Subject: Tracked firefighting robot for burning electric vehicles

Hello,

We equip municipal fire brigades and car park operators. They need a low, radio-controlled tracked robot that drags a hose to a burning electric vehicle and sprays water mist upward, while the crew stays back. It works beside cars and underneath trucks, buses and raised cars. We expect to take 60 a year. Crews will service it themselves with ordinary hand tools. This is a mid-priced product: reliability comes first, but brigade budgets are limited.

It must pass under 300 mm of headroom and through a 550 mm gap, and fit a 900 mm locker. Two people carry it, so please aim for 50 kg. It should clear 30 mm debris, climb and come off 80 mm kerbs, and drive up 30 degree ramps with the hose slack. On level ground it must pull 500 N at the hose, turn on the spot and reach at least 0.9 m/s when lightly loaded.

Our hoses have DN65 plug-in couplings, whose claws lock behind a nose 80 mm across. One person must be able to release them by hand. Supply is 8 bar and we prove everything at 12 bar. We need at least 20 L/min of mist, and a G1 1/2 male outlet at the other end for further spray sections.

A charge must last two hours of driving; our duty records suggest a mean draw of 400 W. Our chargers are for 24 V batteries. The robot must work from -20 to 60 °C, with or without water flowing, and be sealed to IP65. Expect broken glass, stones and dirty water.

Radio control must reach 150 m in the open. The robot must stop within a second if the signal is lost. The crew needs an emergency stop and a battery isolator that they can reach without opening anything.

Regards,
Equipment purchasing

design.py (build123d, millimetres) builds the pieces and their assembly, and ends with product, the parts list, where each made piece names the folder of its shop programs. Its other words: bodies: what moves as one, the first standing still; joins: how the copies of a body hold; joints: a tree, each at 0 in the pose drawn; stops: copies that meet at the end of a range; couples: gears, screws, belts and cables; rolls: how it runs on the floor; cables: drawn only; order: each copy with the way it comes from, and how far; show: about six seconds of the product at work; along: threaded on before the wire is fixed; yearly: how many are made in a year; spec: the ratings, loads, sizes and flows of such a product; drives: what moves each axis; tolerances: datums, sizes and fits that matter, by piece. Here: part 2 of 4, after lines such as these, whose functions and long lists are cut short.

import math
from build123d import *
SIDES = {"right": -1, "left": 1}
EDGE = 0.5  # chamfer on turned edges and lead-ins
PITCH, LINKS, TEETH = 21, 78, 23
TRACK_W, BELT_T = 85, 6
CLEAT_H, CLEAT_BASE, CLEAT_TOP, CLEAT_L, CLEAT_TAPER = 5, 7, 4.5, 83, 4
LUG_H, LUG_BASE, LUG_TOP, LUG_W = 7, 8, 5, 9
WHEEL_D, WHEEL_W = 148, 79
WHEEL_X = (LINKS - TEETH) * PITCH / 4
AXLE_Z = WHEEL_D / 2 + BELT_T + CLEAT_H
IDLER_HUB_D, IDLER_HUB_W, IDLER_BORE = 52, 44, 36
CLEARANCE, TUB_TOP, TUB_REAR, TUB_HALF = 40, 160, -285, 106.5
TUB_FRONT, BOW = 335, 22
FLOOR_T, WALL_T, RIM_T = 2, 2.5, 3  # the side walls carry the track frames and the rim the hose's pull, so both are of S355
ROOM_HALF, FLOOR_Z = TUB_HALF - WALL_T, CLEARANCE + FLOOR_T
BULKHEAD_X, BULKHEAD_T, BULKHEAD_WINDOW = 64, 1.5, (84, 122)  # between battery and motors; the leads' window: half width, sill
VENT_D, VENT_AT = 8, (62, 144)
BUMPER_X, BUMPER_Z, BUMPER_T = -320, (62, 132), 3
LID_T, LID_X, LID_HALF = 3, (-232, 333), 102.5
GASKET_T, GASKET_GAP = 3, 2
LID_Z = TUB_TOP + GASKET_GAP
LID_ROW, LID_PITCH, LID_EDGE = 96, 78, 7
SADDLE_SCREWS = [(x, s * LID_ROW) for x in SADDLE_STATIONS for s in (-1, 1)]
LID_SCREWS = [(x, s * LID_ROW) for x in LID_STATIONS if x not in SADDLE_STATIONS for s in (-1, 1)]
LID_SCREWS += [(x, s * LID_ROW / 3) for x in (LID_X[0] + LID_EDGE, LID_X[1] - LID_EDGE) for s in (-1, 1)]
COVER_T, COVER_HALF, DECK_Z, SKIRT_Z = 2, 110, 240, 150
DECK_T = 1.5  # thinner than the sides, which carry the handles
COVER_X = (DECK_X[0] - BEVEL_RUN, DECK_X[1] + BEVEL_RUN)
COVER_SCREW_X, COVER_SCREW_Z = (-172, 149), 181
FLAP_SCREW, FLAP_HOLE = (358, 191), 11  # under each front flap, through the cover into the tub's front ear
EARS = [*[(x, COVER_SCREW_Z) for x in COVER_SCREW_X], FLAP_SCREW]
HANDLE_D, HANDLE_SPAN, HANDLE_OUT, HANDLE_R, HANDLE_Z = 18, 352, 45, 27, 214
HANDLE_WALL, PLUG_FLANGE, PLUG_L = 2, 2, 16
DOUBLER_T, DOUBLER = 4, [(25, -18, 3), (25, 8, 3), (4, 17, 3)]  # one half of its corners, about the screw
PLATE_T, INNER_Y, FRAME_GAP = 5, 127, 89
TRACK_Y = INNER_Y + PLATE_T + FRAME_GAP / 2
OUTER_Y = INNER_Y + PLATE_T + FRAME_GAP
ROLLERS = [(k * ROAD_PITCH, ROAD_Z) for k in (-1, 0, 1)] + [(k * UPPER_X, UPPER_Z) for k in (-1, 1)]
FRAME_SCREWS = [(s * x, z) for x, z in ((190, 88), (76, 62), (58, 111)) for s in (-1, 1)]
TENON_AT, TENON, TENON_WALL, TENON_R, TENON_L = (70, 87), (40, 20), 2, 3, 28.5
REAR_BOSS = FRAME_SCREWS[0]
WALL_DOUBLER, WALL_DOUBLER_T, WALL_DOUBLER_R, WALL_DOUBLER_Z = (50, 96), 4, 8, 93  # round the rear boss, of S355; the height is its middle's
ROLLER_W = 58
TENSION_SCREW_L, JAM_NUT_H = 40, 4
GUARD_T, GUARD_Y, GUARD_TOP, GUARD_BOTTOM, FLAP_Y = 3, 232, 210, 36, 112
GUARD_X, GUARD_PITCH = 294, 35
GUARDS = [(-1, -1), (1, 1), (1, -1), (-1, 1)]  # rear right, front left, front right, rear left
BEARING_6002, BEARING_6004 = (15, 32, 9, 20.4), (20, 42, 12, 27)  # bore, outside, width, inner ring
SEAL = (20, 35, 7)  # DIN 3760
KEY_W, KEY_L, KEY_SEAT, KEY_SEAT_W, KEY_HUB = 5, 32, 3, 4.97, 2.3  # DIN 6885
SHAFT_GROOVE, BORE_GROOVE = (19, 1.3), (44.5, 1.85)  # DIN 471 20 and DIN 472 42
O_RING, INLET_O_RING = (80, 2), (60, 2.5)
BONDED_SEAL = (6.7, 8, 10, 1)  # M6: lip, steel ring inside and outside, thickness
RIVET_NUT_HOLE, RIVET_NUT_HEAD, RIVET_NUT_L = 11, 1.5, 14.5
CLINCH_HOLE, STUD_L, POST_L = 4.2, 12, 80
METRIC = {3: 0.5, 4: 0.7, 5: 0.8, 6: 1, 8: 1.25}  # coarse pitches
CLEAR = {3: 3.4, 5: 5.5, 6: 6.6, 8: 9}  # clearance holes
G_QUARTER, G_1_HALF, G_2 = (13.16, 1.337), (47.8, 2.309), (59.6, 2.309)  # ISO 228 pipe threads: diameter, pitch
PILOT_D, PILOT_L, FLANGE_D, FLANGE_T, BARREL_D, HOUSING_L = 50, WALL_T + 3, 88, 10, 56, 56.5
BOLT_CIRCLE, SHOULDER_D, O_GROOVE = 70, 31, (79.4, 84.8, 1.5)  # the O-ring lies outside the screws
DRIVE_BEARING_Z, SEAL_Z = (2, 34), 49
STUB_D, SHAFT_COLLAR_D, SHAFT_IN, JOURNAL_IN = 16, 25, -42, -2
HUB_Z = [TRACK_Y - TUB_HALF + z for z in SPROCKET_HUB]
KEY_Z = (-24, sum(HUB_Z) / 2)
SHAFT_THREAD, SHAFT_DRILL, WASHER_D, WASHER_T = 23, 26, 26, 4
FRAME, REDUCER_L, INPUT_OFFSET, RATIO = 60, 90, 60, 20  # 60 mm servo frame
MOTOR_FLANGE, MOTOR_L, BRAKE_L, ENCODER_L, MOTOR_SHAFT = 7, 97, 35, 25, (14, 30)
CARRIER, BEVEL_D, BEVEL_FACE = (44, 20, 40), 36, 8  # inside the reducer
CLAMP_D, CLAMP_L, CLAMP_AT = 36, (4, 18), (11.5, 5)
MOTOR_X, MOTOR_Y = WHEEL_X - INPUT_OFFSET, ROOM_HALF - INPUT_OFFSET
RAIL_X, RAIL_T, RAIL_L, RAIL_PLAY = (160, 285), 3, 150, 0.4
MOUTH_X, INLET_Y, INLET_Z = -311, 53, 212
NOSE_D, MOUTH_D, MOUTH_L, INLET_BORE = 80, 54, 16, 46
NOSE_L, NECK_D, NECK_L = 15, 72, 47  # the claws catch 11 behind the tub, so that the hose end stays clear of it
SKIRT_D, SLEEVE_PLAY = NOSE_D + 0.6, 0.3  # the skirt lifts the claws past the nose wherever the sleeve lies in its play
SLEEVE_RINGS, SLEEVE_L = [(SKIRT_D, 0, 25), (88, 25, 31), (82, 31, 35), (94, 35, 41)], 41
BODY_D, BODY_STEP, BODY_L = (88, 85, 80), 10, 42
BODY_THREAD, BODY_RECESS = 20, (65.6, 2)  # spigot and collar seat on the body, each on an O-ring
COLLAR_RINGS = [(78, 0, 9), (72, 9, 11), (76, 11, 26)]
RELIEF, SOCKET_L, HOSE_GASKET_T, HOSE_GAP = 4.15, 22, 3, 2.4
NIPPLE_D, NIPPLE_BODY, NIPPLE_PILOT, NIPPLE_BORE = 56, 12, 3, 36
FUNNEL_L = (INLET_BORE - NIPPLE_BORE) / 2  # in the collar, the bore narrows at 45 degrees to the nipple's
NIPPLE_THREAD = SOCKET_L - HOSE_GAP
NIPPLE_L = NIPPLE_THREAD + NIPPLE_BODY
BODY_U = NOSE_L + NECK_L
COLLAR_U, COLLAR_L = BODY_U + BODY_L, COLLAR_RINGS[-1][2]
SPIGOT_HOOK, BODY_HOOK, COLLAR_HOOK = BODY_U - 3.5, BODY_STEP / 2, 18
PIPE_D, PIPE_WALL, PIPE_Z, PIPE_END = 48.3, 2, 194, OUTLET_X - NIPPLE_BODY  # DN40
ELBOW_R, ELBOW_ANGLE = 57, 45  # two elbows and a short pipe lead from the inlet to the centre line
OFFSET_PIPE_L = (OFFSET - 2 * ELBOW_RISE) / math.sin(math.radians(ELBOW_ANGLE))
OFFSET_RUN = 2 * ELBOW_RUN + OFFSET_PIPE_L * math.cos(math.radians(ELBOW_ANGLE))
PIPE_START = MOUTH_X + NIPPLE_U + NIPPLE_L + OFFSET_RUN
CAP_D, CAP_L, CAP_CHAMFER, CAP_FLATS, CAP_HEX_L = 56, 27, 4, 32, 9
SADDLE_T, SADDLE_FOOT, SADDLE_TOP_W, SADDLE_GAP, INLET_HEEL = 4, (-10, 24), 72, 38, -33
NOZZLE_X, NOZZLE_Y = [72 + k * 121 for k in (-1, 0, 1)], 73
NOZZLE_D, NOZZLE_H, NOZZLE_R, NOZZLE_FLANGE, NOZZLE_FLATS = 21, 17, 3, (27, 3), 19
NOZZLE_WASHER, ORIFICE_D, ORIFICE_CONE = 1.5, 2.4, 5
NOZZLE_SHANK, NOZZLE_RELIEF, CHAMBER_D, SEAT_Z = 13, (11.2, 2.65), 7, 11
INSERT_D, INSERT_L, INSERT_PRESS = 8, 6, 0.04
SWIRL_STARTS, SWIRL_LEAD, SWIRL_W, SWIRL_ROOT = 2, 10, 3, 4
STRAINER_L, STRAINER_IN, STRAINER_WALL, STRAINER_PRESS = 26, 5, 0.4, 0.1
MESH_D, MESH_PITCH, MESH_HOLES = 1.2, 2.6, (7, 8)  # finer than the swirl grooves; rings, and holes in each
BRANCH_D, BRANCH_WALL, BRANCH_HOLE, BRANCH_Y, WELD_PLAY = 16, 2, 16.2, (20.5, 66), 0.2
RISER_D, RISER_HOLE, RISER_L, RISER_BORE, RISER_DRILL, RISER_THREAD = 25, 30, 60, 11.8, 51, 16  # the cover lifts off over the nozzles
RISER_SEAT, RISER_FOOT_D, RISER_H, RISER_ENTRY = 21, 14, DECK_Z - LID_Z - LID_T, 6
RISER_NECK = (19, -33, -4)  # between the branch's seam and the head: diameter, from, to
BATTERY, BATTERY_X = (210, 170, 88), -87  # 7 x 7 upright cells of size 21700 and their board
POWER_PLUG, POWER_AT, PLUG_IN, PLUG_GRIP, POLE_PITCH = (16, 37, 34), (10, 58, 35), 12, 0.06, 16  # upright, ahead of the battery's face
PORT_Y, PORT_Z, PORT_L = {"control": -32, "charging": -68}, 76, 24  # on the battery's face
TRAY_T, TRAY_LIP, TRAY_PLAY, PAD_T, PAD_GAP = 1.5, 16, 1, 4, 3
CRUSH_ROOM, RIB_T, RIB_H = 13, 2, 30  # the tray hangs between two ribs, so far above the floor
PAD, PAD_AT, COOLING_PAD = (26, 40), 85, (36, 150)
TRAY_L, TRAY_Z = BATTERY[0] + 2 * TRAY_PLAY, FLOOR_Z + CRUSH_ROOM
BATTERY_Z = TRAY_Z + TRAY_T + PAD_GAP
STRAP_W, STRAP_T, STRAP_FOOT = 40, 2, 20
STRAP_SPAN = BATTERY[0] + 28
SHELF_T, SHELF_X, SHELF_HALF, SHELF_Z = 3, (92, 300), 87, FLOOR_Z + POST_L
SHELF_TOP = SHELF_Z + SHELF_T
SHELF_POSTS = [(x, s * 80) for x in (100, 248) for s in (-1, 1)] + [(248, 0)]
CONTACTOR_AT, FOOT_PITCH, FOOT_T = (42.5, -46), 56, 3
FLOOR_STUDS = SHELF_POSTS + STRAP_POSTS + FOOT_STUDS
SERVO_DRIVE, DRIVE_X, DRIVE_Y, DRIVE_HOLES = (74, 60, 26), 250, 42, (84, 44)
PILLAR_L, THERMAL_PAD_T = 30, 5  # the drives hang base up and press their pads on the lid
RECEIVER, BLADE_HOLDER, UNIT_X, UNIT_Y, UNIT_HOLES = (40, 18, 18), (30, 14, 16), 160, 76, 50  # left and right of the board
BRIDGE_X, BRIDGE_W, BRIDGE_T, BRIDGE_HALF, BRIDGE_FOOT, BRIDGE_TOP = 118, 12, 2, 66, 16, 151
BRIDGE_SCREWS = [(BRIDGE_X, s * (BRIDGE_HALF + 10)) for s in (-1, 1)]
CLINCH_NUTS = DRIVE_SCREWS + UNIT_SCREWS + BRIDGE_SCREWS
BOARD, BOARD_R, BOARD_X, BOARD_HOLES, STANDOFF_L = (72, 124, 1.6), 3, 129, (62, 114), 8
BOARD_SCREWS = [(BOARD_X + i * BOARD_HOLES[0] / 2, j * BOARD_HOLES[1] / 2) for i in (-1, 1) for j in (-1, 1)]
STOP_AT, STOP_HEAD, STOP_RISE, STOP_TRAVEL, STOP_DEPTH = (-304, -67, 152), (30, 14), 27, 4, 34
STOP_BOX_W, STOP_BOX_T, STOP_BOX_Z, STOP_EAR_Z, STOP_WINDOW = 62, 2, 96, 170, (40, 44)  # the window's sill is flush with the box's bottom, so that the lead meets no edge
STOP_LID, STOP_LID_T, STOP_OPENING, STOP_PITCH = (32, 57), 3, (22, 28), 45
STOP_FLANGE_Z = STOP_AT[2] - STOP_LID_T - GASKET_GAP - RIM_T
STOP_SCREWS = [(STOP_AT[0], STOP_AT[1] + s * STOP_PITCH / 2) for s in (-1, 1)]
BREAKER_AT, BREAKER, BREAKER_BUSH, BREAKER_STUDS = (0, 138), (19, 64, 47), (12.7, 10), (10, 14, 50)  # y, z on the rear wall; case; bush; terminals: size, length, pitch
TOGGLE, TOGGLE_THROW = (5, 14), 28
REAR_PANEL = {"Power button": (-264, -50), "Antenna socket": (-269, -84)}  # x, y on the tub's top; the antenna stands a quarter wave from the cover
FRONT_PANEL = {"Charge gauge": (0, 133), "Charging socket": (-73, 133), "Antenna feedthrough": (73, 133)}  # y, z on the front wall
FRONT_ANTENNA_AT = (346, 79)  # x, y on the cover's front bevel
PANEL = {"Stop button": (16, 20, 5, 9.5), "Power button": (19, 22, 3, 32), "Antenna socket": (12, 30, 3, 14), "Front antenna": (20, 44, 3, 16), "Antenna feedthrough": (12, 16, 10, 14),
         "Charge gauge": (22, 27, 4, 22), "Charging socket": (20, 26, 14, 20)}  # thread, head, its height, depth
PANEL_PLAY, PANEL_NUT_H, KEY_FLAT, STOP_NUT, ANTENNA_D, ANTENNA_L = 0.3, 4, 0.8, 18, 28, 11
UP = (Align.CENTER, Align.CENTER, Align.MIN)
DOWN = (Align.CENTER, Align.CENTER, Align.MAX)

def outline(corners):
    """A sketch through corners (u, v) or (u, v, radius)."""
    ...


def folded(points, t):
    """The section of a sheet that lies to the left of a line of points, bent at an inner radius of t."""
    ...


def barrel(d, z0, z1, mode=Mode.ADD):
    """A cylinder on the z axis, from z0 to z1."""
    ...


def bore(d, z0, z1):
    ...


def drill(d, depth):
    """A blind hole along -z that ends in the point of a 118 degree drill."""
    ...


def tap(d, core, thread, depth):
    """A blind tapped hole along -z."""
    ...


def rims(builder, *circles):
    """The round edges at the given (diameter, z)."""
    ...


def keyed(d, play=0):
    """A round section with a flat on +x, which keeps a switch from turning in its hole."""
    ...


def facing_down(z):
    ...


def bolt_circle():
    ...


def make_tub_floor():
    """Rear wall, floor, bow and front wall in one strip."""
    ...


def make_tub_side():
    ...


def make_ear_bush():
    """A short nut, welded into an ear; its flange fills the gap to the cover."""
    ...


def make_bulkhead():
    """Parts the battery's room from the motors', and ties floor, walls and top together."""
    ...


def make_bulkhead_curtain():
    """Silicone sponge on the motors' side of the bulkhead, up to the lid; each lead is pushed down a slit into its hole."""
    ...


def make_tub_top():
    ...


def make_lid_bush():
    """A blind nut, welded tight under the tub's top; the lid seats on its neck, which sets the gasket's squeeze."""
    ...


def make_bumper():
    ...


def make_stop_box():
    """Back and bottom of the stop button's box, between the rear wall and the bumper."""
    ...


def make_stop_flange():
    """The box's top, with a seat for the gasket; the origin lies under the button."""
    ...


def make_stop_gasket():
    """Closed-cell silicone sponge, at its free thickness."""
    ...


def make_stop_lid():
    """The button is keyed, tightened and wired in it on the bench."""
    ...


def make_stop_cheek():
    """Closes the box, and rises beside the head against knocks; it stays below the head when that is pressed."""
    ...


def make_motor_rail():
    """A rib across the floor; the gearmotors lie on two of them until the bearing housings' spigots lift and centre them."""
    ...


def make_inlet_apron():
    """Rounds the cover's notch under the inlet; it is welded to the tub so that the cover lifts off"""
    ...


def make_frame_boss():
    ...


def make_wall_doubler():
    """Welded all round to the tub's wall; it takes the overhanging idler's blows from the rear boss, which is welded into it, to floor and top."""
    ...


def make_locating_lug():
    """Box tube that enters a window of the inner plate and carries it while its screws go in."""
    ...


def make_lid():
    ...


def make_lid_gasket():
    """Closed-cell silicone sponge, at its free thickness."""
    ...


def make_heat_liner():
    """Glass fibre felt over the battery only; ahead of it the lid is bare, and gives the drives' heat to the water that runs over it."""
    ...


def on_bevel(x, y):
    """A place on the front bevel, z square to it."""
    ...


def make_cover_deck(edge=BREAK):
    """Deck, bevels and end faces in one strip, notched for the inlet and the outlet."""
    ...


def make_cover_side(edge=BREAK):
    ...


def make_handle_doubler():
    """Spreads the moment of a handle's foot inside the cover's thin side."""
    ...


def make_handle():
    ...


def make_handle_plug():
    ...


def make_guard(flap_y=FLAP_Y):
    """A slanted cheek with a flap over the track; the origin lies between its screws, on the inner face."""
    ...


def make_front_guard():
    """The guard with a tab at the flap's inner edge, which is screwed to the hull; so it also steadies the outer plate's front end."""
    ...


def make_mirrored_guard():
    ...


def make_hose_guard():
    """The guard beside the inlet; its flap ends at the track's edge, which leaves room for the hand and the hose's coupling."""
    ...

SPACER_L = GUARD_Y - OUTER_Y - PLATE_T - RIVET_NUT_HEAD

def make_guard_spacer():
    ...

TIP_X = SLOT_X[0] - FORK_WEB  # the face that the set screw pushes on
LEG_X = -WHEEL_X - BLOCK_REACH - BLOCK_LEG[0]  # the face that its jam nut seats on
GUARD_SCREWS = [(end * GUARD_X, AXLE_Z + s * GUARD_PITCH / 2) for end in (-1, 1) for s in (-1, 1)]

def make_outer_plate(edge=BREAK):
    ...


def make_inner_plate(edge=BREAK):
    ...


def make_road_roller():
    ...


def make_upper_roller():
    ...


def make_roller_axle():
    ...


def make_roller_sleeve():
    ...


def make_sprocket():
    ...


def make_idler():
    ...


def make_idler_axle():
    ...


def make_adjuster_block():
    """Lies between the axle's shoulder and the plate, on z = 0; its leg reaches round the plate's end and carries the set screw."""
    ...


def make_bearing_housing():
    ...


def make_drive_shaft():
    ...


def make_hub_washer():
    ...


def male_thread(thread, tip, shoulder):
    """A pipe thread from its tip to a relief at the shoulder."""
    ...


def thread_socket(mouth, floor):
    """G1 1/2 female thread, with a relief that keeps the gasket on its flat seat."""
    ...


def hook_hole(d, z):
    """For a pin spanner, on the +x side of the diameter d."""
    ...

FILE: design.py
def make_inlet_spigot():
    """The nose that the hose's claws catch behind, and the neck for the sleeve."""
    with BuildPart() as spigot:
        barrel(NOSE_D, 0, NOSE_L)
        barrel(NECK_D, NOSE_L, BODY_U)
        male_thread(G_2, BODY_U + BODY_THREAD, BODY_U)
        bore(INLET_BORE, 0, BODY_U + BODY_THREAD)
        Cone(MOUTH_D / 2, INLET_BORE / 2, MOUTH_L, align=UP, mode=Mode.SUBTRACT)
        chamfer(rims(spigot, (NOSE_D, 0)), 2)
        chamfer(rims(spigot, (NOSE_D, NOSE_L), (NECK_D, BODY_U)), 0.3)
        hook_hole(NECK_D, SPIGOT_HOOK)
    return spigot.part


def make_release_sleeve():
    """The hose's claws push it back as they drop behind the nose; pushed forward by hand, its skirt lifts them."""
    d = NECK_D + SLEEVE_PLAY
    with BuildPart() as sleeve:
        for ring in SLEEVE_RINGS:
            barrel(*ring)
        bore(d, 0, SLEEVE_L)
        chamfer(rims(sleeve, SLEEVE_RINGS[1][:2]), 1.5)
        chamfer(rims(sleeve, (SKIRT_D, 0), (SLEEVE_RINGS[-1][0], SLEEVE_L), (d, 0)), EDGE)
    return sleeve.part


def make_inlet_body():
    ring, wide, narrow = [d / 2 for d in BODY_D]
    with BuildPart() as body:
        revolve(Plane.XZ * outline([(0, 0), (ring, 0), (ring, BODY_STEP), (wide, BODY_STEP), (narrow, BODY_L), (0, BODY_L)]), Axis.Z)
        bore(G_2[0], 0, BODY_L)  # G2, right through
        bore(BODY_RECESS[0], 0, BODY_RECESS[1])
        bore(BODY_RECESS[0], BODY_L - BODY_RECESS[1], BODY_L)
        chamfer(rims(body, (BODY_D[0], 0)), 1)
        hook_hole(BODY_D[0], BODY_HOOK)
    return body.part


def make_inlet_collar():
    with BuildPart() as collar:
        male_thread(G_2, -BODY_THREAD, 0)
        for ring in COLLAR_RINGS:
            barrel(*ring)
        bore(NIPPLE_BORE, -BODY_THREAD, COLLAR_L)
        bore(INLET_BORE, -BODY_THREAD, -FUNNEL_L)
        Cone(INLET_BORE / 2, NIPPLE_BORE / 2, FUNNEL_L, align=DOWN, mode=Mode.SUBTRACT)
        thread_socket(COLLAR_L, COLLAR_L - SOCKET_L)
        chamfer(rims(collar, (COLLAR_RINGS[0][0], 0), (COLLAR_RINGS[-1][0], COLLAR_L)), 1)
        hook_hole(COLLAR_RINGS[-1][0], COLLAR_HOOK)
    return collar.part


def make_pipe_nipple():
    """G1 1/2 male end, welded to each end of the main; the front one is the DN40 outlet. Its mate seats on the shoulder, which sets the gasket's squeeze."""
    pilot = PIPE_D - 2 * PIPE_WALL - 2 * WELD_PLAY
    with BuildPart() as nipple:
        male_thread(G_1_HALF, 0, NIPPLE_THREAD)
        barrel(NIPPLE_D, NIPPLE_THREAD, NIPPLE_L)
        barrel(pilot, NIPPLE_L, NIPPLE_L + NIPPLE_PILOT)
        bore(NIPPLE_BORE, 0, NIPPLE_L + NIPPLE_PILOT)
        chamfer(rims(nipple, (pilot, NIPPLE_L + NIPPLE_PILOT)), EDGE)
    return nipple.part


def make_outlet_cap():
    with BuildPart() as cap:
        barrel(CAP_D, 0, CAP_L)
        thread_socket(0, SOCKET_L)
        chamfer(rims(cap, (CAP_D, 0)), EDGE)
        chamfer(rims(cap, (CAP_D, CAP_L)), CAP_CHAMFER)
        with BuildSketch(Plane.XY.offset(CAP_L)):
            RegularPolygon(CAP_FLATS / 2, 6, major_radius=False)
        extrude(amount=CAP_HEX_L)
    return cap.part


def pipe_section():
    with BuildSketch() as sketch:
        Circle(PIPE_D / 2)
        Circle(PIPE_D / 2 - PIPE_WALL, mode=Mode.SUBTRACT)
    return sketch.sketch


def make_weld_elbow():
    """EN 10253 long-radius elbow; it starts along z and turns toward x."""
    with BuildPart() as elbow:
        revolve(pipe_section(), Axis((ELBOW_R, 0, 0), (0, 1, 0)), ELBOW_ANGLE)
    return elbow.part


def make_offset_pipe():
    with BuildPart() as pipe:
        extrude(pipe_section(), OFFSET_PIPE_L)
    return pipe.part


def make_main_pipe():
    with BuildPart() as pipe:
        extrude(pipe_section(), PIPE_END - PIPE_START)
        with Locations(*[(0, 0, x - PIPE_START) for x in NOZZLE_X]):
            Cylinder(BRANCH_HOLE / 2, 2 * PIPE_D, rotation=(90, 0, 0), mode=Mode.SUBTRACT)
    return pipe.part


def make_branch_tube():
    with BuildPart() as tube:
        barrel(BRANCH_D, 0, BRANCH_Y[1] - BRANCH_Y[0])
        bore(BRANCH_D - 2 * BRANCH_WALL, 0, BRANCH_Y[1] - BRANCH_Y[0])
    return tube.part


def make_nozzle_boss():
    """It stands on the lid and comes up flush through the deck; the nozzle's washer seals on its narrowed top. The branch enters from +y."""
    with BuildPart() as boss:
        barrel(RISER_D, -RISER_L, 0)
        bore(RISER_D, *RISER_NECK[1:])
        barrel(*RISER_NECK)
        barrel(RISER_FOOT_D, -RISER_H, -RISER_L)
        chamfer(rims(boss, (RISER_D, 0)), (RISER_D - RISER_SEAT) / 2)
        chamfer(rims(boss, (RISER_D, -RISER_L), (RISER_FOOT_D, -RISER_H)), EDGE)
        tap(G_QUARTER[0], RISER_BORE, RISER_THREAD, RISER_DRILL)
        with Locations(Location((0, RISER_D / 2, PIPE_Z - DECK_Z), (-90, 0, 0))):
            drill(BRANCH_HOLE, RISER_ENTRY)
    return boss.part


def make_pipe_saddle():
    """A foot that backs the lid over the drives, and two cheeks for the main; the origin lies between its screws."""
    toe, heel = SADDLE_FOOT
    height, root = PIPE_Z - LID_Z - LID_T, 3 * SADDLE_T
    with BuildPart() as saddle:
        extrude(Plane.XZ * folded([(toe, 0), (heel, 0), (heel, root)], SADDLE_T), LID_HALF, both=True)
        with BuildSketch(Plane.YZ.offset(heel)):
            add(outline([(-LID_HALF, root), (LID_HALF, root), (LID_HALF, height, 5), (-LID_HALF, height, 5)]))
            with Locations((0, height)):
                Circle((PIPE_D + WELD_PLAY) / 2, mode=Mode.SUBTRACT)
        extrude(amount=-SADDLE_T)
        with Locations((heel, 0, 0)):
            Box(2 * root, SADDLE_GAP, height, align=UP, mode=Mode.SUBTRACT)
        with GridLocations(0, 2 * LID_ROW, 1, 2):
            bore(CLEAR[5], 0, SADDLE_T)
    return saddle.part


def make_inlet_saddle():
    """Takes the hose's pull from the rear nipple to the lid's screws; the origin lies between them."""
    toe, height, root = SADDLE_FOOT[0], INLET_Z - LID_Z - LID_T, 3 * SADDLE_T
    with BuildPart() as saddle:
        with BuildSketch():
            RectangleRounded(-2 * toe, 2 * LID_HALF, 3)
            with GridLocations(0, 2 * LID_ROW, 1, 2):
                Circle(CLEAR[5] / 2, mode=Mode.SUBTRACT)
        extrude(amount=SADDLE_T)
        extrude(Plane.XZ.offset(-INLET_Y) * folded([(INLET_HEEL, root), (INLET_HEEL, 0), (0, 0)], SADDLE_T), SADDLE_TOP_W / 2, both=True)
        with BuildSketch(Plane((INLET_HEEL, INLET_Y, 0), (0, 1, 0), (1, 0, 0))):
            add(outline([(-SADDLE_TOP_W / 2, root), (SADDLE_TOP_W / 2, root), (SADDLE_TOP_W / 2, height, 5), (-SADDLE_TOP_W / 2, height, 5)]))
            with Locations((0, height)):
                Circle((NIPPLE_D + WELD_PLAY) / 2, mode=Mode.SUBTRACT)
        extrude(amount=SADDLE_T)
    return saddle.part


def make_nozzle():
    """Pressure-swirl mist nozzle, about 4 litres a minute at 8 bar."""
    (flange_d, flange_t), (relief, relief_l) = NOZZLE_FLANGE, NOZZLE_RELIEF
    with BuildPart() as nozzle:
        barrel(flange_d, 0, flange_t)
        barrel(NOZZLE_D, flange_t, NOZZLE_H)
        barrel(relief, -relief_l, 0)
        barrel(G_QUARTER[0], -NOZZLE_SHANK, -relief_l)  # G1/4
        fillet(rims(nozzle, (NOZZLE_D, NOZZLE_H)), NOZZLE_R)
        chamfer(rims(nozzle, (flange_d, flange_t), (G_QUARTER[0], -NOZZLE_SHANK)), 0.9)
        bore(INSERT_D, -NOZZLE_SHANK, SEAT_Z)
        chamfer(rims(nozzle, (INSERT_D, -NOZZLE_SHANK)), 0.3)
        with Locations(facing_down(SEAT_Z)):
            drill(CHAMBER_D, 2)
        with Locations((0, 0, NOZZLE_H)):
            CounterSinkHole(ORIFICE_D / 2, ORIFICE_CONE / 2, NOZZLE_H - SEAT_Z, 90)
        with Locations(*[(0, s * (NOZZLE_FLATS + NOZZLE_D) / 2, flange_t) for s in (-1, 1)]):
            Box(NOZZLE_D, NOZZLE_D, NOZZLE_H, align=UP, mode=Mode.SUBTRACT)  # spanner flats
    return nozzle.part


def make_swirl_insert():
    """A core whose helical grooves spin the water into the nozzle's chamber."""
    d = INSERT_D + INSERT_PRESS
    with BuildPart() as groove:
        with BuildLine():
            Helix(SWIRL_LEAD, SWIRL_LEAD, SWIRL_ROOT / 2)
        with BuildSketch(Plane.XZ):
            with Locations((SWIRL_ROOT / 2, 0)):
                Rectangle(d / 2, SWIRL_W, align=Align.MIN)
        sweep(is_frenet=True)
    with BuildPart() as insert:
        barrel(d, -INSERT_L, 0)
        chamfer(rims(insert, (d, 0)), 0.3)
        with Locations((0, 0, -SWIRL_LEAD)):
            with PolarLocations(0, SWIRL_STARTS):
                add(groove.part, mode=Mode.SUBTRACT)
    return insert.part


# ---------------------------------------------------------------- mounts for the electrics


def make_battery_tray():
    """An open channel that hangs between the floor ribs, so that a dent in the floor doesn't reach the cells."""
    half = BATTERY[1] / 2 + TRAY_PLAY + TRAY_T
    with BuildPart() as tray:
        extrude(Plane.YZ * folded([(-half, TRAY_LIP), (-half, 0), (half, 0), (half, TRAY_LIP)], TRAY_T), TRAY_L / 2, both=True)
    return tray.part


def make_floor_rib():
    """Runs from wall to wall at each end of the battery: it stiffens the belly, carries the tray and stops the pack."""
    with BuildPart() as rib:
        Box(RIB_T, 2 * ROOM_HALF, RIB_H, align=UP)
    return rib.part


def make_battery_pad():
    """Silicone sponge, at its free thickness."""
    with BuildPart() as pad:
        with BuildSketch():
            RectangleRounded(*PAD, 5)
        extrude(amount=PAD_T / 2, both=True)
    return pad.part


def hat_section(leg, top, foot, t):
    return folded([(-leg - foot, 0), (-leg, 0), (-leg, top), (leg, top), (leg, 0), (leg + foot, 0)], t)


def make_cable_bridge():
    """The leads are tied to it, so that none hangs on its plug or lies on the board."""
    with BuildPart() as bridge:
        extrude(Plane.YZ * hat_section(BRIDGE_HALF, BRIDGE_TOP - BRIDGE_T - SHELF_TOP, BRIDGE_FOOT, BRIDGE_T), BRIDGE_W / 2, both=True)
        with Locations(*[(0, y) for _, y in BRIDGE_SCREWS]):
            bore(CLEAR[3], 0, BRIDGE_T)
    return bridge.part


def make_battery_strap():
    top = BATTERY_Z + BATTERY[2] + PAD_GAP - SHELF_Z
    with BuildPart() as strap:
        extrude(Plane.XZ * hat_section(BATTERY[0] / 2 + 2, top, STRAP_FOOT, STRAP_T), STRAP_W / 2, both=True)
        with GridLocations(STRAP_SPAN, 0, 2, 1):
            bore(CLEAR[5], 0, STRAP_T)
    return strap.part


def make_electronics_shelf():
    """Carries the board, and holds the drives up against the lid."""
    with BuildPart() as shelf:
        with BuildSketch():
            with Locations((sum(SHELF_X) / 2, 0)):
                RectangleRounded(SHELF_X[1] - SHELF_X[0], 2 * SHELF_HALF, 5)
            with Locations(*SHELF_POSTS):
                Circle(CLEAR[5] / 2, mode=Mode.SUBTRACT)
            with Locations(*CLINCH_NUTS, *BOARD_SCREWS):
                Circle(CLINCH_HOLE / 2, mode=Mode.SUBTRACT)
        extrude(amount=SHELF_T)
    return shelf.part


def make_control_board():
    with BuildPart() as board:
        with BuildSketch():
            RectangleRounded(*BOARD[:2], BOARD_R)
            with GridLocations(*BOARD_HOLES, 2, 2):
                Circle(3.2 / 2, mode=Mode.SUBTRACT)
        extrude(amount=BOARD[2])
    return board.part


# ---------------------------------------------------------------- bought units


def track_stations():
    """A place on the belt's inner face at each pitch, x along it and z outward; the first is on top of the sprocket."""
    r, run = WHEEL_D / 2, (LINKS - TEETH) / 2
    places = []
    for k in range(LINKS):
        half, step = divmod(k, LINKS / 2)
        on_wheel = min(step, TEETH / 2)
        place = Pos(WHEEL_X, 0, 0) * Rot(0, on_wheel * 360 / TEETH, 0) * Pos((step - on_wheel) * PITCH, 0, r)
        places.append(Rot(0, 180 * half, 0) * place)
    return places


def make_track():
    with BuildPart() as tread:
        with Locations((0, 0, BELT_T - 0.2)):
            Wedge(CLEAT_BASE, CLEAT_H + 0.2, CLEAT_L, (CLEAT_BASE - CLEAT_TOP) / 2, CLEAT_TAPER, (CLEAT_BASE + CLEAT_TOP) / 2, CLEAT_L - CLEAT_TAPER, rotation=(90, 0, 0), align=(Align.CENTER, Align.MIN, Align.CENTER))
        with Locations(*[(0, s * (WHEEL_W - LUG_W) / 2, 0.2) for s in (-1, 1)]):
            Wedge(LUG_BASE, LUG_H + 0.2, LUG_W, (LUG_BASE - LUG_TOP) / 2, 0.5, (LUG_BASE + LUG_TOP) / 2, LUG_W - 0.5, rotation=(-90, 0, 0), align=(Align.CENTER, Align.MIN, Align.CENTER))
    with BuildPart() as track:
        with BuildSketch(Plane.XZ):
            SlotCenterToCenter(2 * WHEEL_X, WHEEL_D + 2 * BELT_T)
            SlotCenterToCenter(2 * WHEEL_X, WHEEL_D, mode=Mode.SUBTRACT)
        extrude(amount=TRACK_W / 2, both=True)
        with Locations(*track_stations()):
            add(tread.part)
    return track.part


def make_reducer_housing():
    """Right-angle planetary reducer; z runs out along its output, the motor joins on -x."""
    with BuildPart() as housing:
        Box(FRAME, FRAME, 16, align=DOWN)
        barrel(FRAME - 2, -30, -16)
        with Locations((FRAME / 2, 0, -INPUT_OFFSET)):
            Box(INPUT_OFFSET + FRAME / 2, FRAME, 2 * (REDUCER_L - INPUT_OFFSET), align=(Align.MAX, Align.CENTER, Align.CENTER))
        bore(PILOT_D, WALL_T - PILOT_L - 0.5, 0)
        bore(30.2, -CARRIER[1], 0)
        bore(CARRIER[0] + 0.2, -CARRIER[2] - 0.1, 0.1 - CARRIER[1])
        bore(BEVEL_D + 1, -INPUT_OFFSET, -CARRIER[2])
        with bolt_circle():
            bore(6, -15, 0)
        with Locations(*[Location((sum(CLAMP_L) / 2 - INPUT_OFFSET, 0, s * CLAMP_AT[0] - INPUT_OFFSET), (90 * s, 0, 0)) for s in (-1, 1)]):
            bore(8, 0, FRAME)  # for the key of the clamp screw; one of the two faces the hatch
        with Locations(Location((-INPUT_OFFSET, 0, -INPUT_OFFSET), (0, -90, 0))):
            bore(PILOT_D, -3.5, 0)
            bore(CLAMP_D + 3, -CLAMP_L[1] - 0.1, 0)
            bore(24.2, -INPUT_OFFSET, 0)
            bore(BEVEL_D + 1, -INPUT_OFFSET, 0.1 - CARRIER[2])
            with bolt_circle():
                bore(5, -12, 0)
    return housing.part


def bevel_wheel():
    """The pitch cone of a mitre wheel whose apex lies at z = 0; it stands toward -z."""
    far = BEVEL_D / 2 + 0.3
    with BuildPart() as wheel:
        barrel(BEVEL_D, CARRIER[2] - INPUT_OFFSET, -far)
        with Locations((0, 0, -far)):
            Cone(BEVEL_D / 2, BEVEL_D / 2 - BEVEL_FACE, BEVEL_FACE, align=UP)
    return wheel.part


def make_reducer_output():
    """Hollow shaft, planet carrier and mitre wheel."""
    with BuildPart() as output:
        barrel(30, -CARRIER[1], -4)
        barrel(CARRIER[0], -CARRIER[2], -CARRIER[1])
        with Locations(facing_down(-INPUT_OFFSET)):
            add(bevel_wheel())
        bore(STUB_D, -CARRIER[2], 0)
        Box(STUB_D / 2 + KEY_HUB, KEY_W, CARRIER[2], align=(Align.MIN, Align.CENTER, Align.MAX), mode=Mode.SUBTRACT)
    return output.part

def make_reducer_input():
    """Slit clamping hub and mitre wheel, from the motor's flange."""
    with BuildPart() as hub:
        barrel(CLAMP_D, *CLAMP_L)
        barrel(24, CLAMP_L[1], CARRIER[2])
        with Locations((0, 0, INPUT_OFFSET)):
            add(bevel_wheel())
        bore(MOTOR_SHAFT[0], 0, MOTOR_SHAFT[1] + 2)
        Box(CLAMP_D, 1.5, MOTOR_SHAFT[1], align=(Align.MIN, Align.CENTER, Align.MIN), mode=Mode.SUBTRACT)
        with Locations(clamp_seat()):
            bore(7.5, 0, CLAMP_D)
            bore(4.5, -CLAMP_AT[1], 0)
            bore(4, -CLAMP_D, 0)
    return hub.part


def clamp_seat():
    return Location((*CLAMP_AT, sum(CLAMP_L) / 2), (-90, 0, 0))


def motor_section():
    """The square frame, its corners hollowed for the screws."""
    with BuildSketch() as sketch:
        Rectangle(FRAME, FRAME)
        with PolarLocations(BOLT_CIRCLE / 2 + 3, 4, 45):
            Circle(8, mode=Mode.SUBTRACT)
    return sketch.sketch


def make_servo_motor():
    with BuildPart() as motor:
        extrude(motor_section(), -MOTOR_L)
        Box(FRAME, FRAME, MOTOR_FLANGE, align=DOWN)
        barrel(PILOT_D, 0, 3)
        with Locations((0, FRAME / 2, 12 - MOTOR_L)):
            Box(20, 27, 18, align=(Align.CENTER, Align.MIN, Align.CENTER))  # power socket
        bore(MOTOR_SHAFT[0] + 0.1, -MOTOR_L, 3)
        bore(33, 4 - MOTOR_L, -14)
        with bolt_circle():
            bore(CLEAR[5], -MOTOR_FLANGE, 0)
    return motor.part


def make_motor_rotor():
    with BuildPart() as rotor:
        barrel(MOTOR_SHAFT[0], -MOTOR_L - BRAKE_L - 10, MOTOR_SHAFT[1])
        barrel(32, 6 - MOTOR_L, -16)
    return rotor.part


def make_motor_brake():
    with BuildPart() as brake:
        extrude(motor_section(), -BRAKE_L)
        with Locations((0, FRAME / 2, -BRAKE_L / 2)):
            Box(14, 27, 12, align=(Align.CENTER, Align.MIN, Align.CENTER))  # brake socket
        bore(MOTOR_SHAFT[0] + 0.1, -BRAKE_L, 0)
    return brake.part


def make_motor_encoder():
    with BuildPart() as encoder:
        extrude(motor_section(), -ENCODER_L)
        with Locations((0, FRAME / 2, -ENCODER_L / 2)):
            Box(14, 27, 14, align=(Align.CENTER, Align.MIN, Align.CENTER))  # encoder socket
        bore(MOTOR_SHAFT[0] + 1, -12, 0)
    return encoder.part


def make_battery():
    (length, _, height), (thick, wide, _), (x, y, z) = BATTERY, POWER_PLUG, POWER_AT
    with BuildPart() as battery:
        Box(*BATTERY, align=UP)
        fillet(battery.edges().filter_by(Axis.Z), 6)
        with Locations((length / 2 + x, y, z)):
            Box(2 * x, wide + 4, 20, align=DOWN)  # power socket
            Box(thick - 4, wide - 4, PLUG_IN, align=DOWN, mode=Mode.SUBTRACT)
        with Locations(*[(length / 2, y, PORT_Z) for y in PORT_Y.values()]):
            Box(2 * PORT_L, 16, 14)  # control and charging ports, with their keyed plugs
        with Locations(*[(length / 2, y, PORT_Z - 20) for y in PORT_Y.values()]):
            Box(10, 16, 10)  # caps of their fuses
        with Locations(*[(0, s * 55, height) for s in (-1, 1)]):
            Box(140, 25, 9, align=UP)  # carrying straps
            Box(136, 25, 7, align=UP, mode=Mode.SUBTRACT)
    return battery.part


def make_battery_plug():
    thick, wide, _ = POWER_PLUG
    with BuildPart() as plug:
        Box(*POWER_PLUG, align=UP)
        Box(thick - 4 + PLUG_GRIP, wide - 4 + PLUG_GRIP, PLUG_IN, align=DOWN)
    return plug.part


def make_contactor():
    with BuildPart() as contactor:
        with BuildSketch():
            SlotCenterToCenter(FOOT_PITCH, 14, rotation=90)
            with GridLocations(0, FOOT_PITCH, 1, 2):
                Circle(CLEAR[5] / 2, mode=Mode.SUBTRACT)
        extrude(amount=FOOT_T)
        barrel(38, 0, 44)
        with GridLocations(0, 18, 1, 2):
            barrel(9, 44, 52)  # main terminals
    return contactor.part


def make_main_breaker():
    """It goes through the wall from inside and seals on its shoulder at z = 0; the nut is outside."""
    (d, length), (stud_d, stud_l, pitch) = BREAKER_BUSH, BREAKER_STUDS
    with BuildPart() as breaker:
        Box(*BREAKER, align=DOWN)
        extrude(keyed(d), length)
        bore(TOGGLE[0] + 2, length - TOGGLE[0] - 1, length)
        with GridLocations(0, pitch, 1, 2):
            barrel(stud_d, -BREAKER[2] - stud_l, -BREAKER[2])  # terminals in their boots
    return breaker.part


TOGGLE_PIVOT = BREAKER_BUSH[1] - TOGGLE[0] / 2


def make_breaker_toggle():
    d, length = TOGGLE
    with BuildPart() as toggle:
        Sphere(d / 2 + 0.9)
        barrel(d - 1, 0, length)
        fillet(rims(toggle, (d - 1, length)), 1.5)
    return toggle.part


def make_servo_drive():
    """Cooled through its base, which lies on z = 0 and faces up."""
    with BuildPart() as drive:
        Box(DRIVE_HOLES[0] + 8, SERVO_DRIVE[1], FOOT_T, align=DOWN)
        Box(*SERVO_DRIVE, align=DOWN)
        with GridLocations(*DRIVE_HOLES, 2, 2):
            bore(CLEAR[3], -FOOT_T, 0)
    return drive.part


def make_thermal_pad(size, t):
    """At its free thickness."""
    with BuildPart() as pad:
        Box(*size, t)
    return pad.part


def make_shelf_unit(size):
    """A case with two ears: the receiver, or a fuse holder."""
    with BuildPart() as unit:
        Box(UNIT_HOLES + 8, 10, FOOT_T, align=UP)
        Box(*size, align=UP)
        with GridLocations(UNIT_HOLES, 0, 2, 1):
            bore(CLEAR[3], 0, FOOT_T)
    return unit.part


def panel_t(name):
    return {"Stop button": STOP_LID_T, "Front antenna": DECK_T}.get(name, RIM_T if name in REAR_PANEL else FLOOR_T)


def make_panel_part(name):
    """A sealed part for one round hole; it seats on the wall at z = 0."""
    thread, head, height, depth = PANEL[name]
    with BuildPart() as part:
        barrel(head, 0, height)
        fillet(rims(part, (head, height)), height / 4)
        if name == "Stop button":
            extrude(keyed(thread), -depth)
            bore(thread - 2.7, 0, height)
        else:
            barrel(thread, -depth, 0)
    return part.part


def make_panel_nut(name):
    thread = PANEL[name][0]
    with BuildPart() as nut:
        with BuildSketch(Plane.XY.offset(-panel_t(name))):
            RegularPolygon((STOP_NUT if name == "Stop button" else thread + 4) / 2, 6, major_radius=False, rotation=30)
            Circle(thread / 2, mode=Mode.SUBTRACT)
        extrude(amount=-PANEL_NUT_H)
    return nut.part


def make_antenna():
    """A low dome over an upright radiator; the tub's top is its ground plane."""
    with BuildPart() as antenna:
        barrel(ANTENNA_D, 0, ANTENNA_L)
        fillet(rims(antenna, (ANTENNA_D, ANTENNA_L)), ANTENNA_D / 4)
    return antenna.part


def make_stop_head():
    (d, height), (thread, _, collar, _) = STOP_HEAD, PANEL["Stop button"]
    with BuildPart() as head:
        barrel(d, STOP_RISE - height, STOP_RISE)
        fillet(rims(head, (d, STOP_RISE)), height / 2)
        barrel(thread - 3, collar - 0.8, STOP_RISE - height)
    return head.part


def make_stop_contacts():
    _, width, _, depth = PANEL["Stop button"]
    with BuildPart() as contacts:
        with Locations((0, 0, -depth)):
            Box(width, width, 6, align=DOWN)
            with GridLocations(8.8, 0, 2, 1):
                Box(8.5, 17.8, STOP_DEPTH - depth, align=DOWN)
    return contacts.part


def make_strainer():
    """A perforated thimble that is pushed into a nozzle's shank; its open end lies on z = 0."""
    d, (rings, holes) = INSERT_D + STRAINER_PRESS, MESH_HOLES
    with BuildPart() as strainer:
        barrel(d, -STRAINER_L, 0)
        bore(d - 2 * STRAINER_WALL, STRAINER_WALL - STRAINER_L, 0)
        with Locations(*[(0, 0, k * MESH_PITCH - STRAINER_L) for k in range(1, rings + 1)]):
            with PolarLocations(d / 2, holes, 180 / holes):
                Cylinder(MESH_D / 2, 4 * STRAINER_WALL, rotation=(0, 90, 0), mode=Mode.SUBTRACT)
    return strainer.part


# ---------------------------------------------------------------- standard parts


def make_ring(inside, outside, z0, z1):
    with BuildPart() as ring:
        barrel(outside, z0, z1)
        if inside:
            bore(inside, z0, z1)
    return ring.part


def make_inner_ring(bearing):
    return make_ring(bearing[0], bearing[3], 0, bearing[2])


def make_outer_ring(bearing):
    _, outside, width, inner = bearing
    with BuildPart() as ring:
        barrel(outside, 0, width)
        bore(inner + 0.1, 0, width)
        for z0, z1 in ((0, 0.3), (width - 0.3, width)):
            bore(outside - 5, z0, z1)  # the seals lie a little deeper
    return ring.part


def make_hose_gasket():
    """At its free thickness."""
    return make_ring(NIPPLE_BORE, 44.5, -HOSE_GASKET_T / 2, HOSE_GASKET_T / 2)


def make_socket_screw(d, length, head_d, head_h, key):
    with BuildPart() as screw:
        barrel(head_d, 0, head_h)
        barrel(d, -length, 0)
        chamfer(rims(screw, (head_d, head_h), (d, -length)), d / 12)
        with BuildSketch(Plane.XY.offset(head_h)):
            RegularPolygon(key / 2, 6, major_radius=False)
        extrude(amount=-0.6 * head_h, mode=Mode.SUBTRACT)
    return screw.part


def make_cap_screw(d, length):
    """ISO 4762"""
    head, key = {3: (5.5, 2.5), 4: (7, 3), 5: (8.5, 4), 6: (10, 5), 8: (13, 6)}[d]
    return make_socket_screw(d, length, head, d, key)


def make_low_screw(length):
    """DIN 7984 M8"""
    return make_socket_screw(8, length, 13, 5, 5)


def make_flange_screw(length):
    """ISO 7380-2 M8"""
    flange, rim, dome, height, key = 17.8, 1.5, 13.2, 4.4, 5
    with BuildPart() as screw:
        with BuildSketch(Plane.XZ):
            with BuildLine():
                Polyline((3.3, height), (0, height), (0, -length), (4, -length), (4, 0), (flange / 2, 0), (flange / 2, rim), (dome / 2, rim))
                RadiusArc((dome / 2, rim), (3.3, height), -8)
            make_face()
        revolve(axis=Axis.Z)
        chamfer(rims(screw, (8, -length), (flange, rim)), 0.6)
        with BuildSketch(Plane.XY.offset(height)):
            RegularPolygon(key / 2, 6, major_radius=False)
        extrude(amount=-0.6 * height, mode=Mode.SUBTRACT)
    return screw.part


def make_flange_bolt(length):
    """DIN 6921 M8"""
    flats, height, flange, rim = 13, 8.1, 18, 1.2
    with BuildPart() as bolt:
        with BuildSketch():
            RegularPolygon(flats / 2, 6, major_radius=False)
        extrude(amount=height)
        barrel(flange, 0, rim)
        with Locations((0, 0, rim)):
            Cone(flange / 2, flats / 2, 1.1, align=UP)
        barrel(8, -length, 0)
        chamfer(rims(bolt, (8, -length)), 0.8)
    return bolt.part


def make_set_screw(length):
    """ISO 4026 M8"""
    with BuildPart() as screw:
        barrel(8, -length, 0)
        chamfer(rims(screw, (8, -length)), 0.6)
        with BuildSketch():
            RegularPolygon(4 / 2, 6, major_radius=False)
        extrude(amount=-5, mode=Mode.SUBTRACT)
    return screw.part


def make_hexagon(flats, d, height):
    with BuildPart() as nut:
        with BuildSketch():
            RegularPolygon(flats / 2, 6, major_radius=False)
            Circle(d / 2, mode=Mode.SUBTRACT)
        extrude(amount=height)
    return nut.part


def make_pillar():
    """Male-female hexagon standoff M3"""
    flats, d, stud, pitch = 5.5, 3, 6, METRIC[3]
    with BuildPart() as pillar:
        barrel(1.18 * flats, 0, PILLAR_L)
        chamfer(pillar.edges().filter_by(GeomType.CIRCLE), 0.08 * flats)
        with BuildSketch():
            RegularPolygon(flats / 2, 6, major_radius=False, rotation=30)
        extrude(amount=PILLAR_L, mode=Mode.INTERSECT)
        bore(d, PILLAR_L - stud, PILLAR_L)
        barrel(d - 1.3 * pitch, -1.5 * pitch, 0)
        barrel(d, -stud, -1.5 * pitch)
        chamfer(rims(pillar, (d, -stud)), 0.6 * pitch)
    return pillar.part


def make_lock_nut():
    """ISO 7040 M5"""
    with BuildPart() as nut:
        add(make_hexagon(8, 5, 4.7))
        add(make_ring(5, 7.5, 4.7, 6.2))
    return nut.part


def make_rivet_nut():
    """M8, at its length as set."""
    with BuildPart() as nut:
        barrel(16, 0, RIVET_NUT_HEAD)
        barrel(RIVET_NUT_HOLE, -RIVET_NUT_L, 0)
        bore(8, -RIVET_NUT_L, 0)
        bore(8.4, 8 - RIVET_NUT_L, RIVET_NUT_HEAD)
    return nut.part


def make_clinch_nut():
    with BuildPart() as nut:
        barrel(6.3, 0, 1.5)
        barrel(CLINCH_HOLE, -0.9, 0)
        bore(3, -0.9, 1.5)
    return nut.part


def make_key():
    with BuildPart() as key:
        with BuildSketch(Plane.YZ):
            SlotOverall(KEY_L, KEY_W, rotation=90)
        extrude(amount=KEY_W)
    return key.part


def make_circlip(groove, width, t, outside):
    """An open ring that sits on its groove's floor."""
    inner, outer = (groove, groove + 2 * width) if outside else (groove - 2 * width, groove)
    with BuildPart() as clip:
        add(make_ring(inner, outer, 0, t))
        Box(groove, width * 1.5, t, align=(Align.MIN, Align.CENTER, Align.MIN), mode=Mode.SUBTRACT)
    return clip.part


def make_shaft_seal():
    """The air side lies on z = 0."""
    r, outer, w = SEAL[0] / 2, SEAL[1] / 2, SEAL[2]
    with BuildPart() as seal:
        revolve(Plane.XZ * outline([(r, 0.3), (r + 1.5, 0), (outer, 0), (outer, w), (outer - 2, w), (outer - 2, 2), (r + 2.4, 2), (r + 2.4, w - 0.4), (r + 1.6, w - 0.4), (r, 5), (r + 1.4, 2), (r, 0.8)]), Axis.Z)
    return seal.part


def make_seal_lip():
    """The rubber of a bonded seal, as it is before the screw is tightened."""
    r, web, t = BONDED_SEAL[0] / 2, BONDED_SEAL[1] / 2, BONDED_SEAL[3]
    with BuildPart() as lip:
        revolve(Plane.XZ * outline([(r, 0.3), (r + 0.15, -0.15), (r + 0.3, -0.15), (web, 0), (web, t), (r + 0.3, t + 0.15), (r + 0.15, t + 0.15), (r, t - 0.3)]), Axis.Z)
    return lip.part


def make_o_ring(size):
    with BuildPart() as ring:
        Torus(sum(size) / 2, size[1] / 2)
    return ring.part


# ---------------------------------------------------------------- places


def outward(side, x, y, z, turn=0):
    """A place on one side whose z axis points away from the hull; turn is the angle of its x axis from forward to up."""
    return Pos(x, side * y, z) * Rot(-90 * side, 0, 0) * Rot(0, 0, -side * turn)


def on_shaft(side, along, turn=90):
    return outward(side, WHEEL_X, TUB_HALF + along, AXLE_Z, turn)


def on_idler(side, along, turn=0):
    return outward(side, -WHEEL_X, TRACK_Y + along, AXLE_Z, turn)


def on_rollers(along, which=ROLLERS):
    return [outward(s, x, TRACK_Y + along, z) for s in SIDES.values() for x, z in which]


def on_motor(side, along):
    """z points forward along the motor, y outward."""
    return Pos(MOTOR_X + along, side * MOTOR_Y, AXLE_Z) * Rot(0, 90, 0) * Rot(0, 0, 90 - 90 * side)


def on_clamp(side):
    """The reducer's clamping hub, turned so that its screw faces up."""
    return on_motor(side, 0) * Rot(0, 0, 90 * side)


def on_inlet(along):
    return Pos(MOUTH_X + along, INLET_Y, INLET_Z) * Rot(0, 90, 0)


def on_offset():
    """At the rear nipple's end; z points forward, x toward the main."""
    return Plane((PIPE_START - OFFSET_RUN, INLET_Y, INLET_Z), (0, -INLET_Y, PIPE_Z - INLET_Z), (1, 0, 0)).location


def on_outlet(along):
    """z points forward from the outlet's sealing face."""
    return Pos(PIPE_END + NIPPLE_L + along, 0, PIPE_Z) * Rot(0, 90, 0)


def on_breaker(along=0):
    """z points rearward from the inner face of the rear wall, x up."""
    return Pos(TUB_REAR + FLOOR_T - along, *BREAKER_AT) * Rot(0, -90, 0)


def on_panel(name):
    if name == "Front antenna":
        return on_bevel(*FRONT_ANTENNA_AT)
    if name in FRONT_PANEL:
        return Pos(TUB_FRONT, *FRONT_PANEL[name]) * Rot(0, 90, 0)
    return Pos(*REAR_PANEL[name], TUB_TOP) if name in REAR_PANEL else Pos(*STOP_AT)


def on_battery(x, y, z):
    """x counts from the battery's front face, z from its underside."""
    return Pos(BATTERY_X + BATTERY[0] / 2 + x, y, BATTERY_Z + z)


def on_guards(y):
    return [outward(s, end * GUARD_X, y, AXLE_Z + k * GUARD_PITCH / 2) for end, s in GUARDS for k in (-1, 1)]


def at_height(z, points):
    return [Pos(x, y, z) for x, y in points]


def copies(piece, places):
    return [place * piece for place in places]


if __name__ == "__main__":
    both = list(SIDES.values())
    FLIP = Rot(180, 0, 0)
    bolts = bolt_circle().locations
    low_screw, m5_screw, m6_screw, m3_screw = make_low_screw(20), make_cap_screw(5, 16), make_cap_screw(6, 25), make_cap_screw(3, 8)
    axle_screw = make_flange_screw(20)
    housing_screws = [on_shaft(s, FLANGE_T, 0) * b for s in both for b in bolts]
    pads = [(BATTERY_X + e * PAD_AT, 0) for e in (-1, 1)]
    feet = [(s, e * HANDLE_SPAN / 2) for s in both for e in (-1, 1)]
    plate_y = [s * (TRACK_Y + e * (FRAME_GAP + PLATE_T) / 2) for s in both for e in (-1, 1)]
    roller_bearings = [p * Pos(0, 0, z) for p in on_rollers(0) for z in (-ROLLER_W / 2, ROLLER_W / 2 - BEARING_6002[2])]
    idler_bearings = [on_idler(s, z) for s in both for z in (-IDLER_HUB_W / 2, IDLER_HUB_W / 2 - BEARING_6004[2])]
    drive_bearings = [on_shaft(s, z) for s in both for z in DRIVE_BEARING_Z]
    assembly = Compound(children=[
        make_tub_floor(),  # Tub floor-1
        *copies(make_tub_side(), [Pos(0, s * (TUB_HALF - WALL_T / 2), 0) for s in both]),  # Tub side
        Pos(0, 0, TUB_TOP - RIM_T) * make_tub_top(),  # Tub top-1
        *copies(make_lid_bush(), at_height(LID_Z, LID_SCREWS + SADDLE_SCREWS) + at_height(STOP_AT[2] - STOP_LID_T, STOP_SCREWS)),  # Lid bush
        Pos(TUB_REAR, 0, BUMPER_Z[0]) * make_bumper(),  # Bumper-1
        Pos(0, STOP_AT[1], 0) * make_stop_box(),  # Stop box-1
        *copies(make_stop_cheek(), [Pos(0, STOP_AT[1] + s * (STOP_BOX_W + STOP_BOX_T) / 2, 0) for s in both]),  # Stop cheek
        Pos(*STOP_AT[:2], STOP_FLANGE_Z) * make_stop_flange(),  # Stop flange-1
        Pos(*STOP_AT[:2], STOP_FLANGE_Z + RIM_T + GASKET_GAP / 2) * make_stop_gasket(),  # Stop gasket-1
        Pos(*STOP_AT) * make_stop_lid(),  # Stop lid-1
        Pos(COVER_X[0], INLET_Y, 0) * make_inlet_apron(),  # Inlet apron-1
        *copies(make_motor_rail(), [Pos(x, 0, FLOOR_Z) for x in RAIL_X]),  # Motor rail
        *copies(make_frame_boss(), [outward(s, x, TUB_HALF, z) for s in both for x, z in FRAME_SCREWS]),  # Frame boss
        *copies(make_wall_doubler(), [Pos(REAR_BOSS[0], s * (TUB_HALF + WALL_DOUBLER_T / 2), WALL_DOUBLER_Z) for s in both]),  # Wall doubler
        *copies(make_locating_lug(), [outward(s, TENON_AT[0], TUB_HALF, TENON_AT[1]) for s in both]),  # Locating lug
        Pos(BATTERY_X, 0, TRAY_Z) * make_battery_tray(),  # Battery tray-1
        *copies(make_floor_rib(), [Pos(BATTERY_X + e * (TRAY_L + RIB_T) / 2, 0, FLOOR_Z) for e in (-1, 1)]),  # Floor rib
        Pos(BULKHEAD_X, 0, 0) * make_bulkhead(),  # Bulkhead-1
        Pos(BULKHEAD_X + BULKHEAD_T, 0, 0) * make_bulkhead_curtain(),  # Bulkhead curtain-1
        *copies(make_ring(0, 5, 0, STUD_L), at_height(FLOOR_Z, FLOOR_STUDS)),  # Floor stud
        *copies(make_ear_bush(), [outward(s, x, TUB_HALF, z) for s in both for x, z in EARS]),  # Ear bush
        Pos(TUB_REAR + FLOOR_T, *VENT_AT) * Rot(0, 90, 0) * make_ring(0, 19, 0, 0.5),  # Vent membrane-1
        Pos(0, 0, TUB_TOP + GASKET_GAP / 2) * make_lid_gasket(),  # Lid gasket-1
        Pos(0, 0, LID_Z) * make_lid(),  # Lid-1
        Pos(0, 0, LID_Z) * make_heat_liner(),  # Heat liner-1
        *copies(make_cap_screw(5, 10), at_height(LID_Z + LID_T, LID_SCREWS) + at_height(STOP_AT[2], STOP_SCREWS)),  # Lid screw

        make_cover_deck(),  # Cover deck-1
        *copies(make_cover_side(), [Pos(0, s * (COVER_HALF - COVER_T / 2), 0) for s in both]),  # Cover side
        *copies(low_screw, [outward(s, x, COVER_HALF, COVER_SCREW_Z) for s in both for x in COVER_SCREW_X]),  # Cover screw
        *copies(make_handle(), [outward(s, 0, COVER_HALF + PLUG_FLANGE, HANDLE_Z) for s in both]),  # Handle
        *copies(make_handle_plug(), [outward(s, x, COVER_HALF, HANDLE_Z) for s, x in feet]),  # Handle plug
        *copies(make_handle_doubler(), [Pos(x, s * (COVER_HALF - COVER_T - DOUBLER_T / 2), HANDLE_Z) for s, x in feet]),  # Handle doubler
        *copies(low_screw, [outward(s, x, COVER_HALF - COVER_T - DOUBLER_T, HANDLE_Z) * FLIP for s, x in feet]),  # Handle screw
        Pos(-GUARD_X, -GUARD_Y, AXLE_Z) * Rot(0, 0, 180) * make_guard(),  # Guard-1
        Pos(GUARD_X, GUARD_Y, AXLE_Z) * make_front_guard(),  # Front guard-1
        Pos(GUARD_X, -GUARD_Y, AXLE_Z) * make_mirrored_guard(),  # Mirrored guard-1
        Pos(-GUARD_X, GUARD_Y, AXLE_Z) * make_hose_guard(),  # Hose guard-1
        *copies(make_guard_spacer(), on_guards(GUARD_Y - SPACER_L)),  # Guard spacer
        *copies(make_low_screw(25), on_guards(GUARD_Y + GUARD_T)),  # Guard screw
        *copies(axle_screw, [outward(s, FLAP_SCREW[0], COVER_HALF + GUARD_T, FLAP_SCREW[1]) for s in both]),  # Flap screw

        *copies(make_inner_plate(), [Pos(0, s * (INNER_Y + PLATE_T / 2), 0) for s in both]),  # Inner plate
        *copies(make_outer_plate(), [Pos(0, s * (OUTER_Y + PLATE_T / 2), 0) for s in both]),  # Outer plate
        *copies(make_rivet_nut(), [outward(s, x, OUTER_Y + PLATE_T, z) for s in both for x, z in GUARD_SCREWS]),  # Guard rivet nut
        *copies(low_screw, [outward(s, x, INNER_Y + PLATE_T, z) for s in both for x, z in FRAME_SCREWS]),  # Frame screw
        *copies(make_road_roller(), on_rollers(0, ROLLERS[:3])),  # Road roller
        *copies(make_upper_roller(), on_rollers(0, ROLLERS[3:])),  # Upper roller
        *copies(make_inner_ring(BEARING_6002), roller_bearings),  # Roller bearing inner ring
        *copies(make_outer_ring(BEARING_6002), roller_bearings),  # Roller bearing outer ring
        *copies(make_roller_axle(), on_rollers(0)),  # Roller axle
        *copies(make_roller_sleeve(), on_rollers(FRAME_GAP / 2)),  # Roller sleeve
        *copies(axle_screw, [p * FLIP for p in on_rollers(-FRAME_GAP / 2 - PLATE_T)]),  # Inner axle screw
        *copies(axle_screw, on_rollers(FRAME_GAP / 2 + PLATE_T)),  # Outer axle screw
        *copies(make_idler(), [on_idler(s, 0, -90) for s in both]),  # Idler
        *copies(make_inner_ring(BEARING_6004), idler_bearings),  # Idler bearing inner ring
        *copies(make_outer_ring(BEARING_6004), idler_bearings),  # Idler bearing outer ring
        *copies(make_idler_axle(), [on_idler(s, 0) for s in both]),  # Idler axle
        *copies(make_circlip(SHAFT_GROOVE[0], 2.6, 1.2, True), [on_idler(s, IDLER_HUB_W / 2 + 0.05) for s in both]),  # Idler circlip
        *copies(make_adjuster_block(), [p for s in both for p in (on_idler(s, -FRAME_GAP / 2) * FLIP, on_idler(s, FRAME_GAP / 2))]),  # Adjuster block
        *copies(make_flange_bolt(20), [on_idler(s, -FRAME_GAP / 2 - PLATE_T) * FLIP for s in both]),  # Inner clamp screw
        *copies(axle_screw, [on_idler(s, FRAME_GAP / 2 + PLATE_T) for s in both]),  # Outer clamp screw
        *copies(make_set_screw(TENSION_SCREW_L), [Pos(TIP_X - TENSION_SCREW_L, y, AXLE_Z) * Rot(0, -90, 0) for y in plate_y]),  # Tension screw
        *copies(make_hexagon(13, 8, JAM_NUT_H), [Pos(LEG_X, y, AXLE_Z) * Rot(0, -90, 0) for y in plate_y]),  # Tension nut
        *copies(make_track(), [Pos(0, s * TRACK_Y, AXLE_Z) for s in both]),  # Track

        *copies(make_sprocket(), [on_shaft(s, TRACK_Y - TUB_HALF) for s in both]),  # Sprocket
        *copies(make_drive_shaft(), [on_shaft(s, 0) for s in both]),  # Drive shaft
        *copies(make_key(), [on_shaft(s, z) * Pos(STUB_D / 2 - KEY_SEAT, 0, 0) for s in both for z in KEY_Z]),  # Key
        *copies(make_hub_washer(), [on_shaft(s, HUB_Z[1]) for s in both]),  # Hub washer
        *copies(m6_screw, [on_shaft(s, HUB_Z[1] + WASHER_T) for s in both]),  # Hub screw with thread lock
        *copies(make_bearing_housing(), [on_shaft(s, 0, 0) for s in both]),  # Bearing housing
        *copies(make_inner_ring(BEARING_6004), drive_bearings),  # Drive bearing inner ring
        *copies(make_outer_ring(BEARING_6004), drive_bearings),  # Drive bearing outer ring
        *copies(make_circlip(BORE_GROOVE[0], 4.1, 1.75, False), [on_shaft(s, DRIVE_BEARING_Z[0] - 1.8) for s in both]),  # Housing circlip
        *copies(make_shaft_seal(), [on_shaft(s, SEAL_Z + SEAL[2]) * FLIP for s in both]),  # Shaft seal
        *copies(make_o_ring(O_RING), [on_shaft(s, O_GROOVE[2] / 2) for s in both]),  # Housing O-ring
        *copies(make_ring(*BONDED_SEAL[1:3], 0, BONDED_SEAL[3]), housing_screws),  # Bonded seal ring
        *copies(make_seal_lip(), housing_screws),  # Bonded seal lip
        *copies(m6_screw, [p * Pos(0, 0, BONDED_SEAL[3]) for p in housing_screws]),  # Housing screw
        *copies(make_reducer_housing(), [on_shaft(s, -WALL_T, 0) for s in both]),  # Reducer housing
        *copies(make_reducer_output(), [on_shaft(s, -WALL_T) for s in both]),  # Reducer output
        *copies(make_reducer_input(), [on_clamp(s) for s in both]),  # Reducer input
        *copies(make_cap_screw(4, 14), [on_clamp(s) * clamp_seat() for s in both]),  # Reducer clamp screw
        *copies(make_servo_motor(), [on_motor(s, 0) for s in both]),  # Servo motor
        *copies(make_motor_rotor(), [on_motor(s, 0) for s in both]),  # Motor rotor
        *copies(make_motor_brake(), [on_motor(s, -MOTOR_L) for s in both]),  # Motor brake
        *copies(make_motor_encoder(), [on_motor(s, -MOTOR_L - BRAKE_L) for s in both]),  # Motor encoder
        *copies(m5_screw, [on_motor(s, -MOTOR_FLANGE) * b * FLIP for s in both for b in bolts]),  # Motor screw

        on_inlet(0) * make_inlet_spigot(),  # Inlet spigot-1
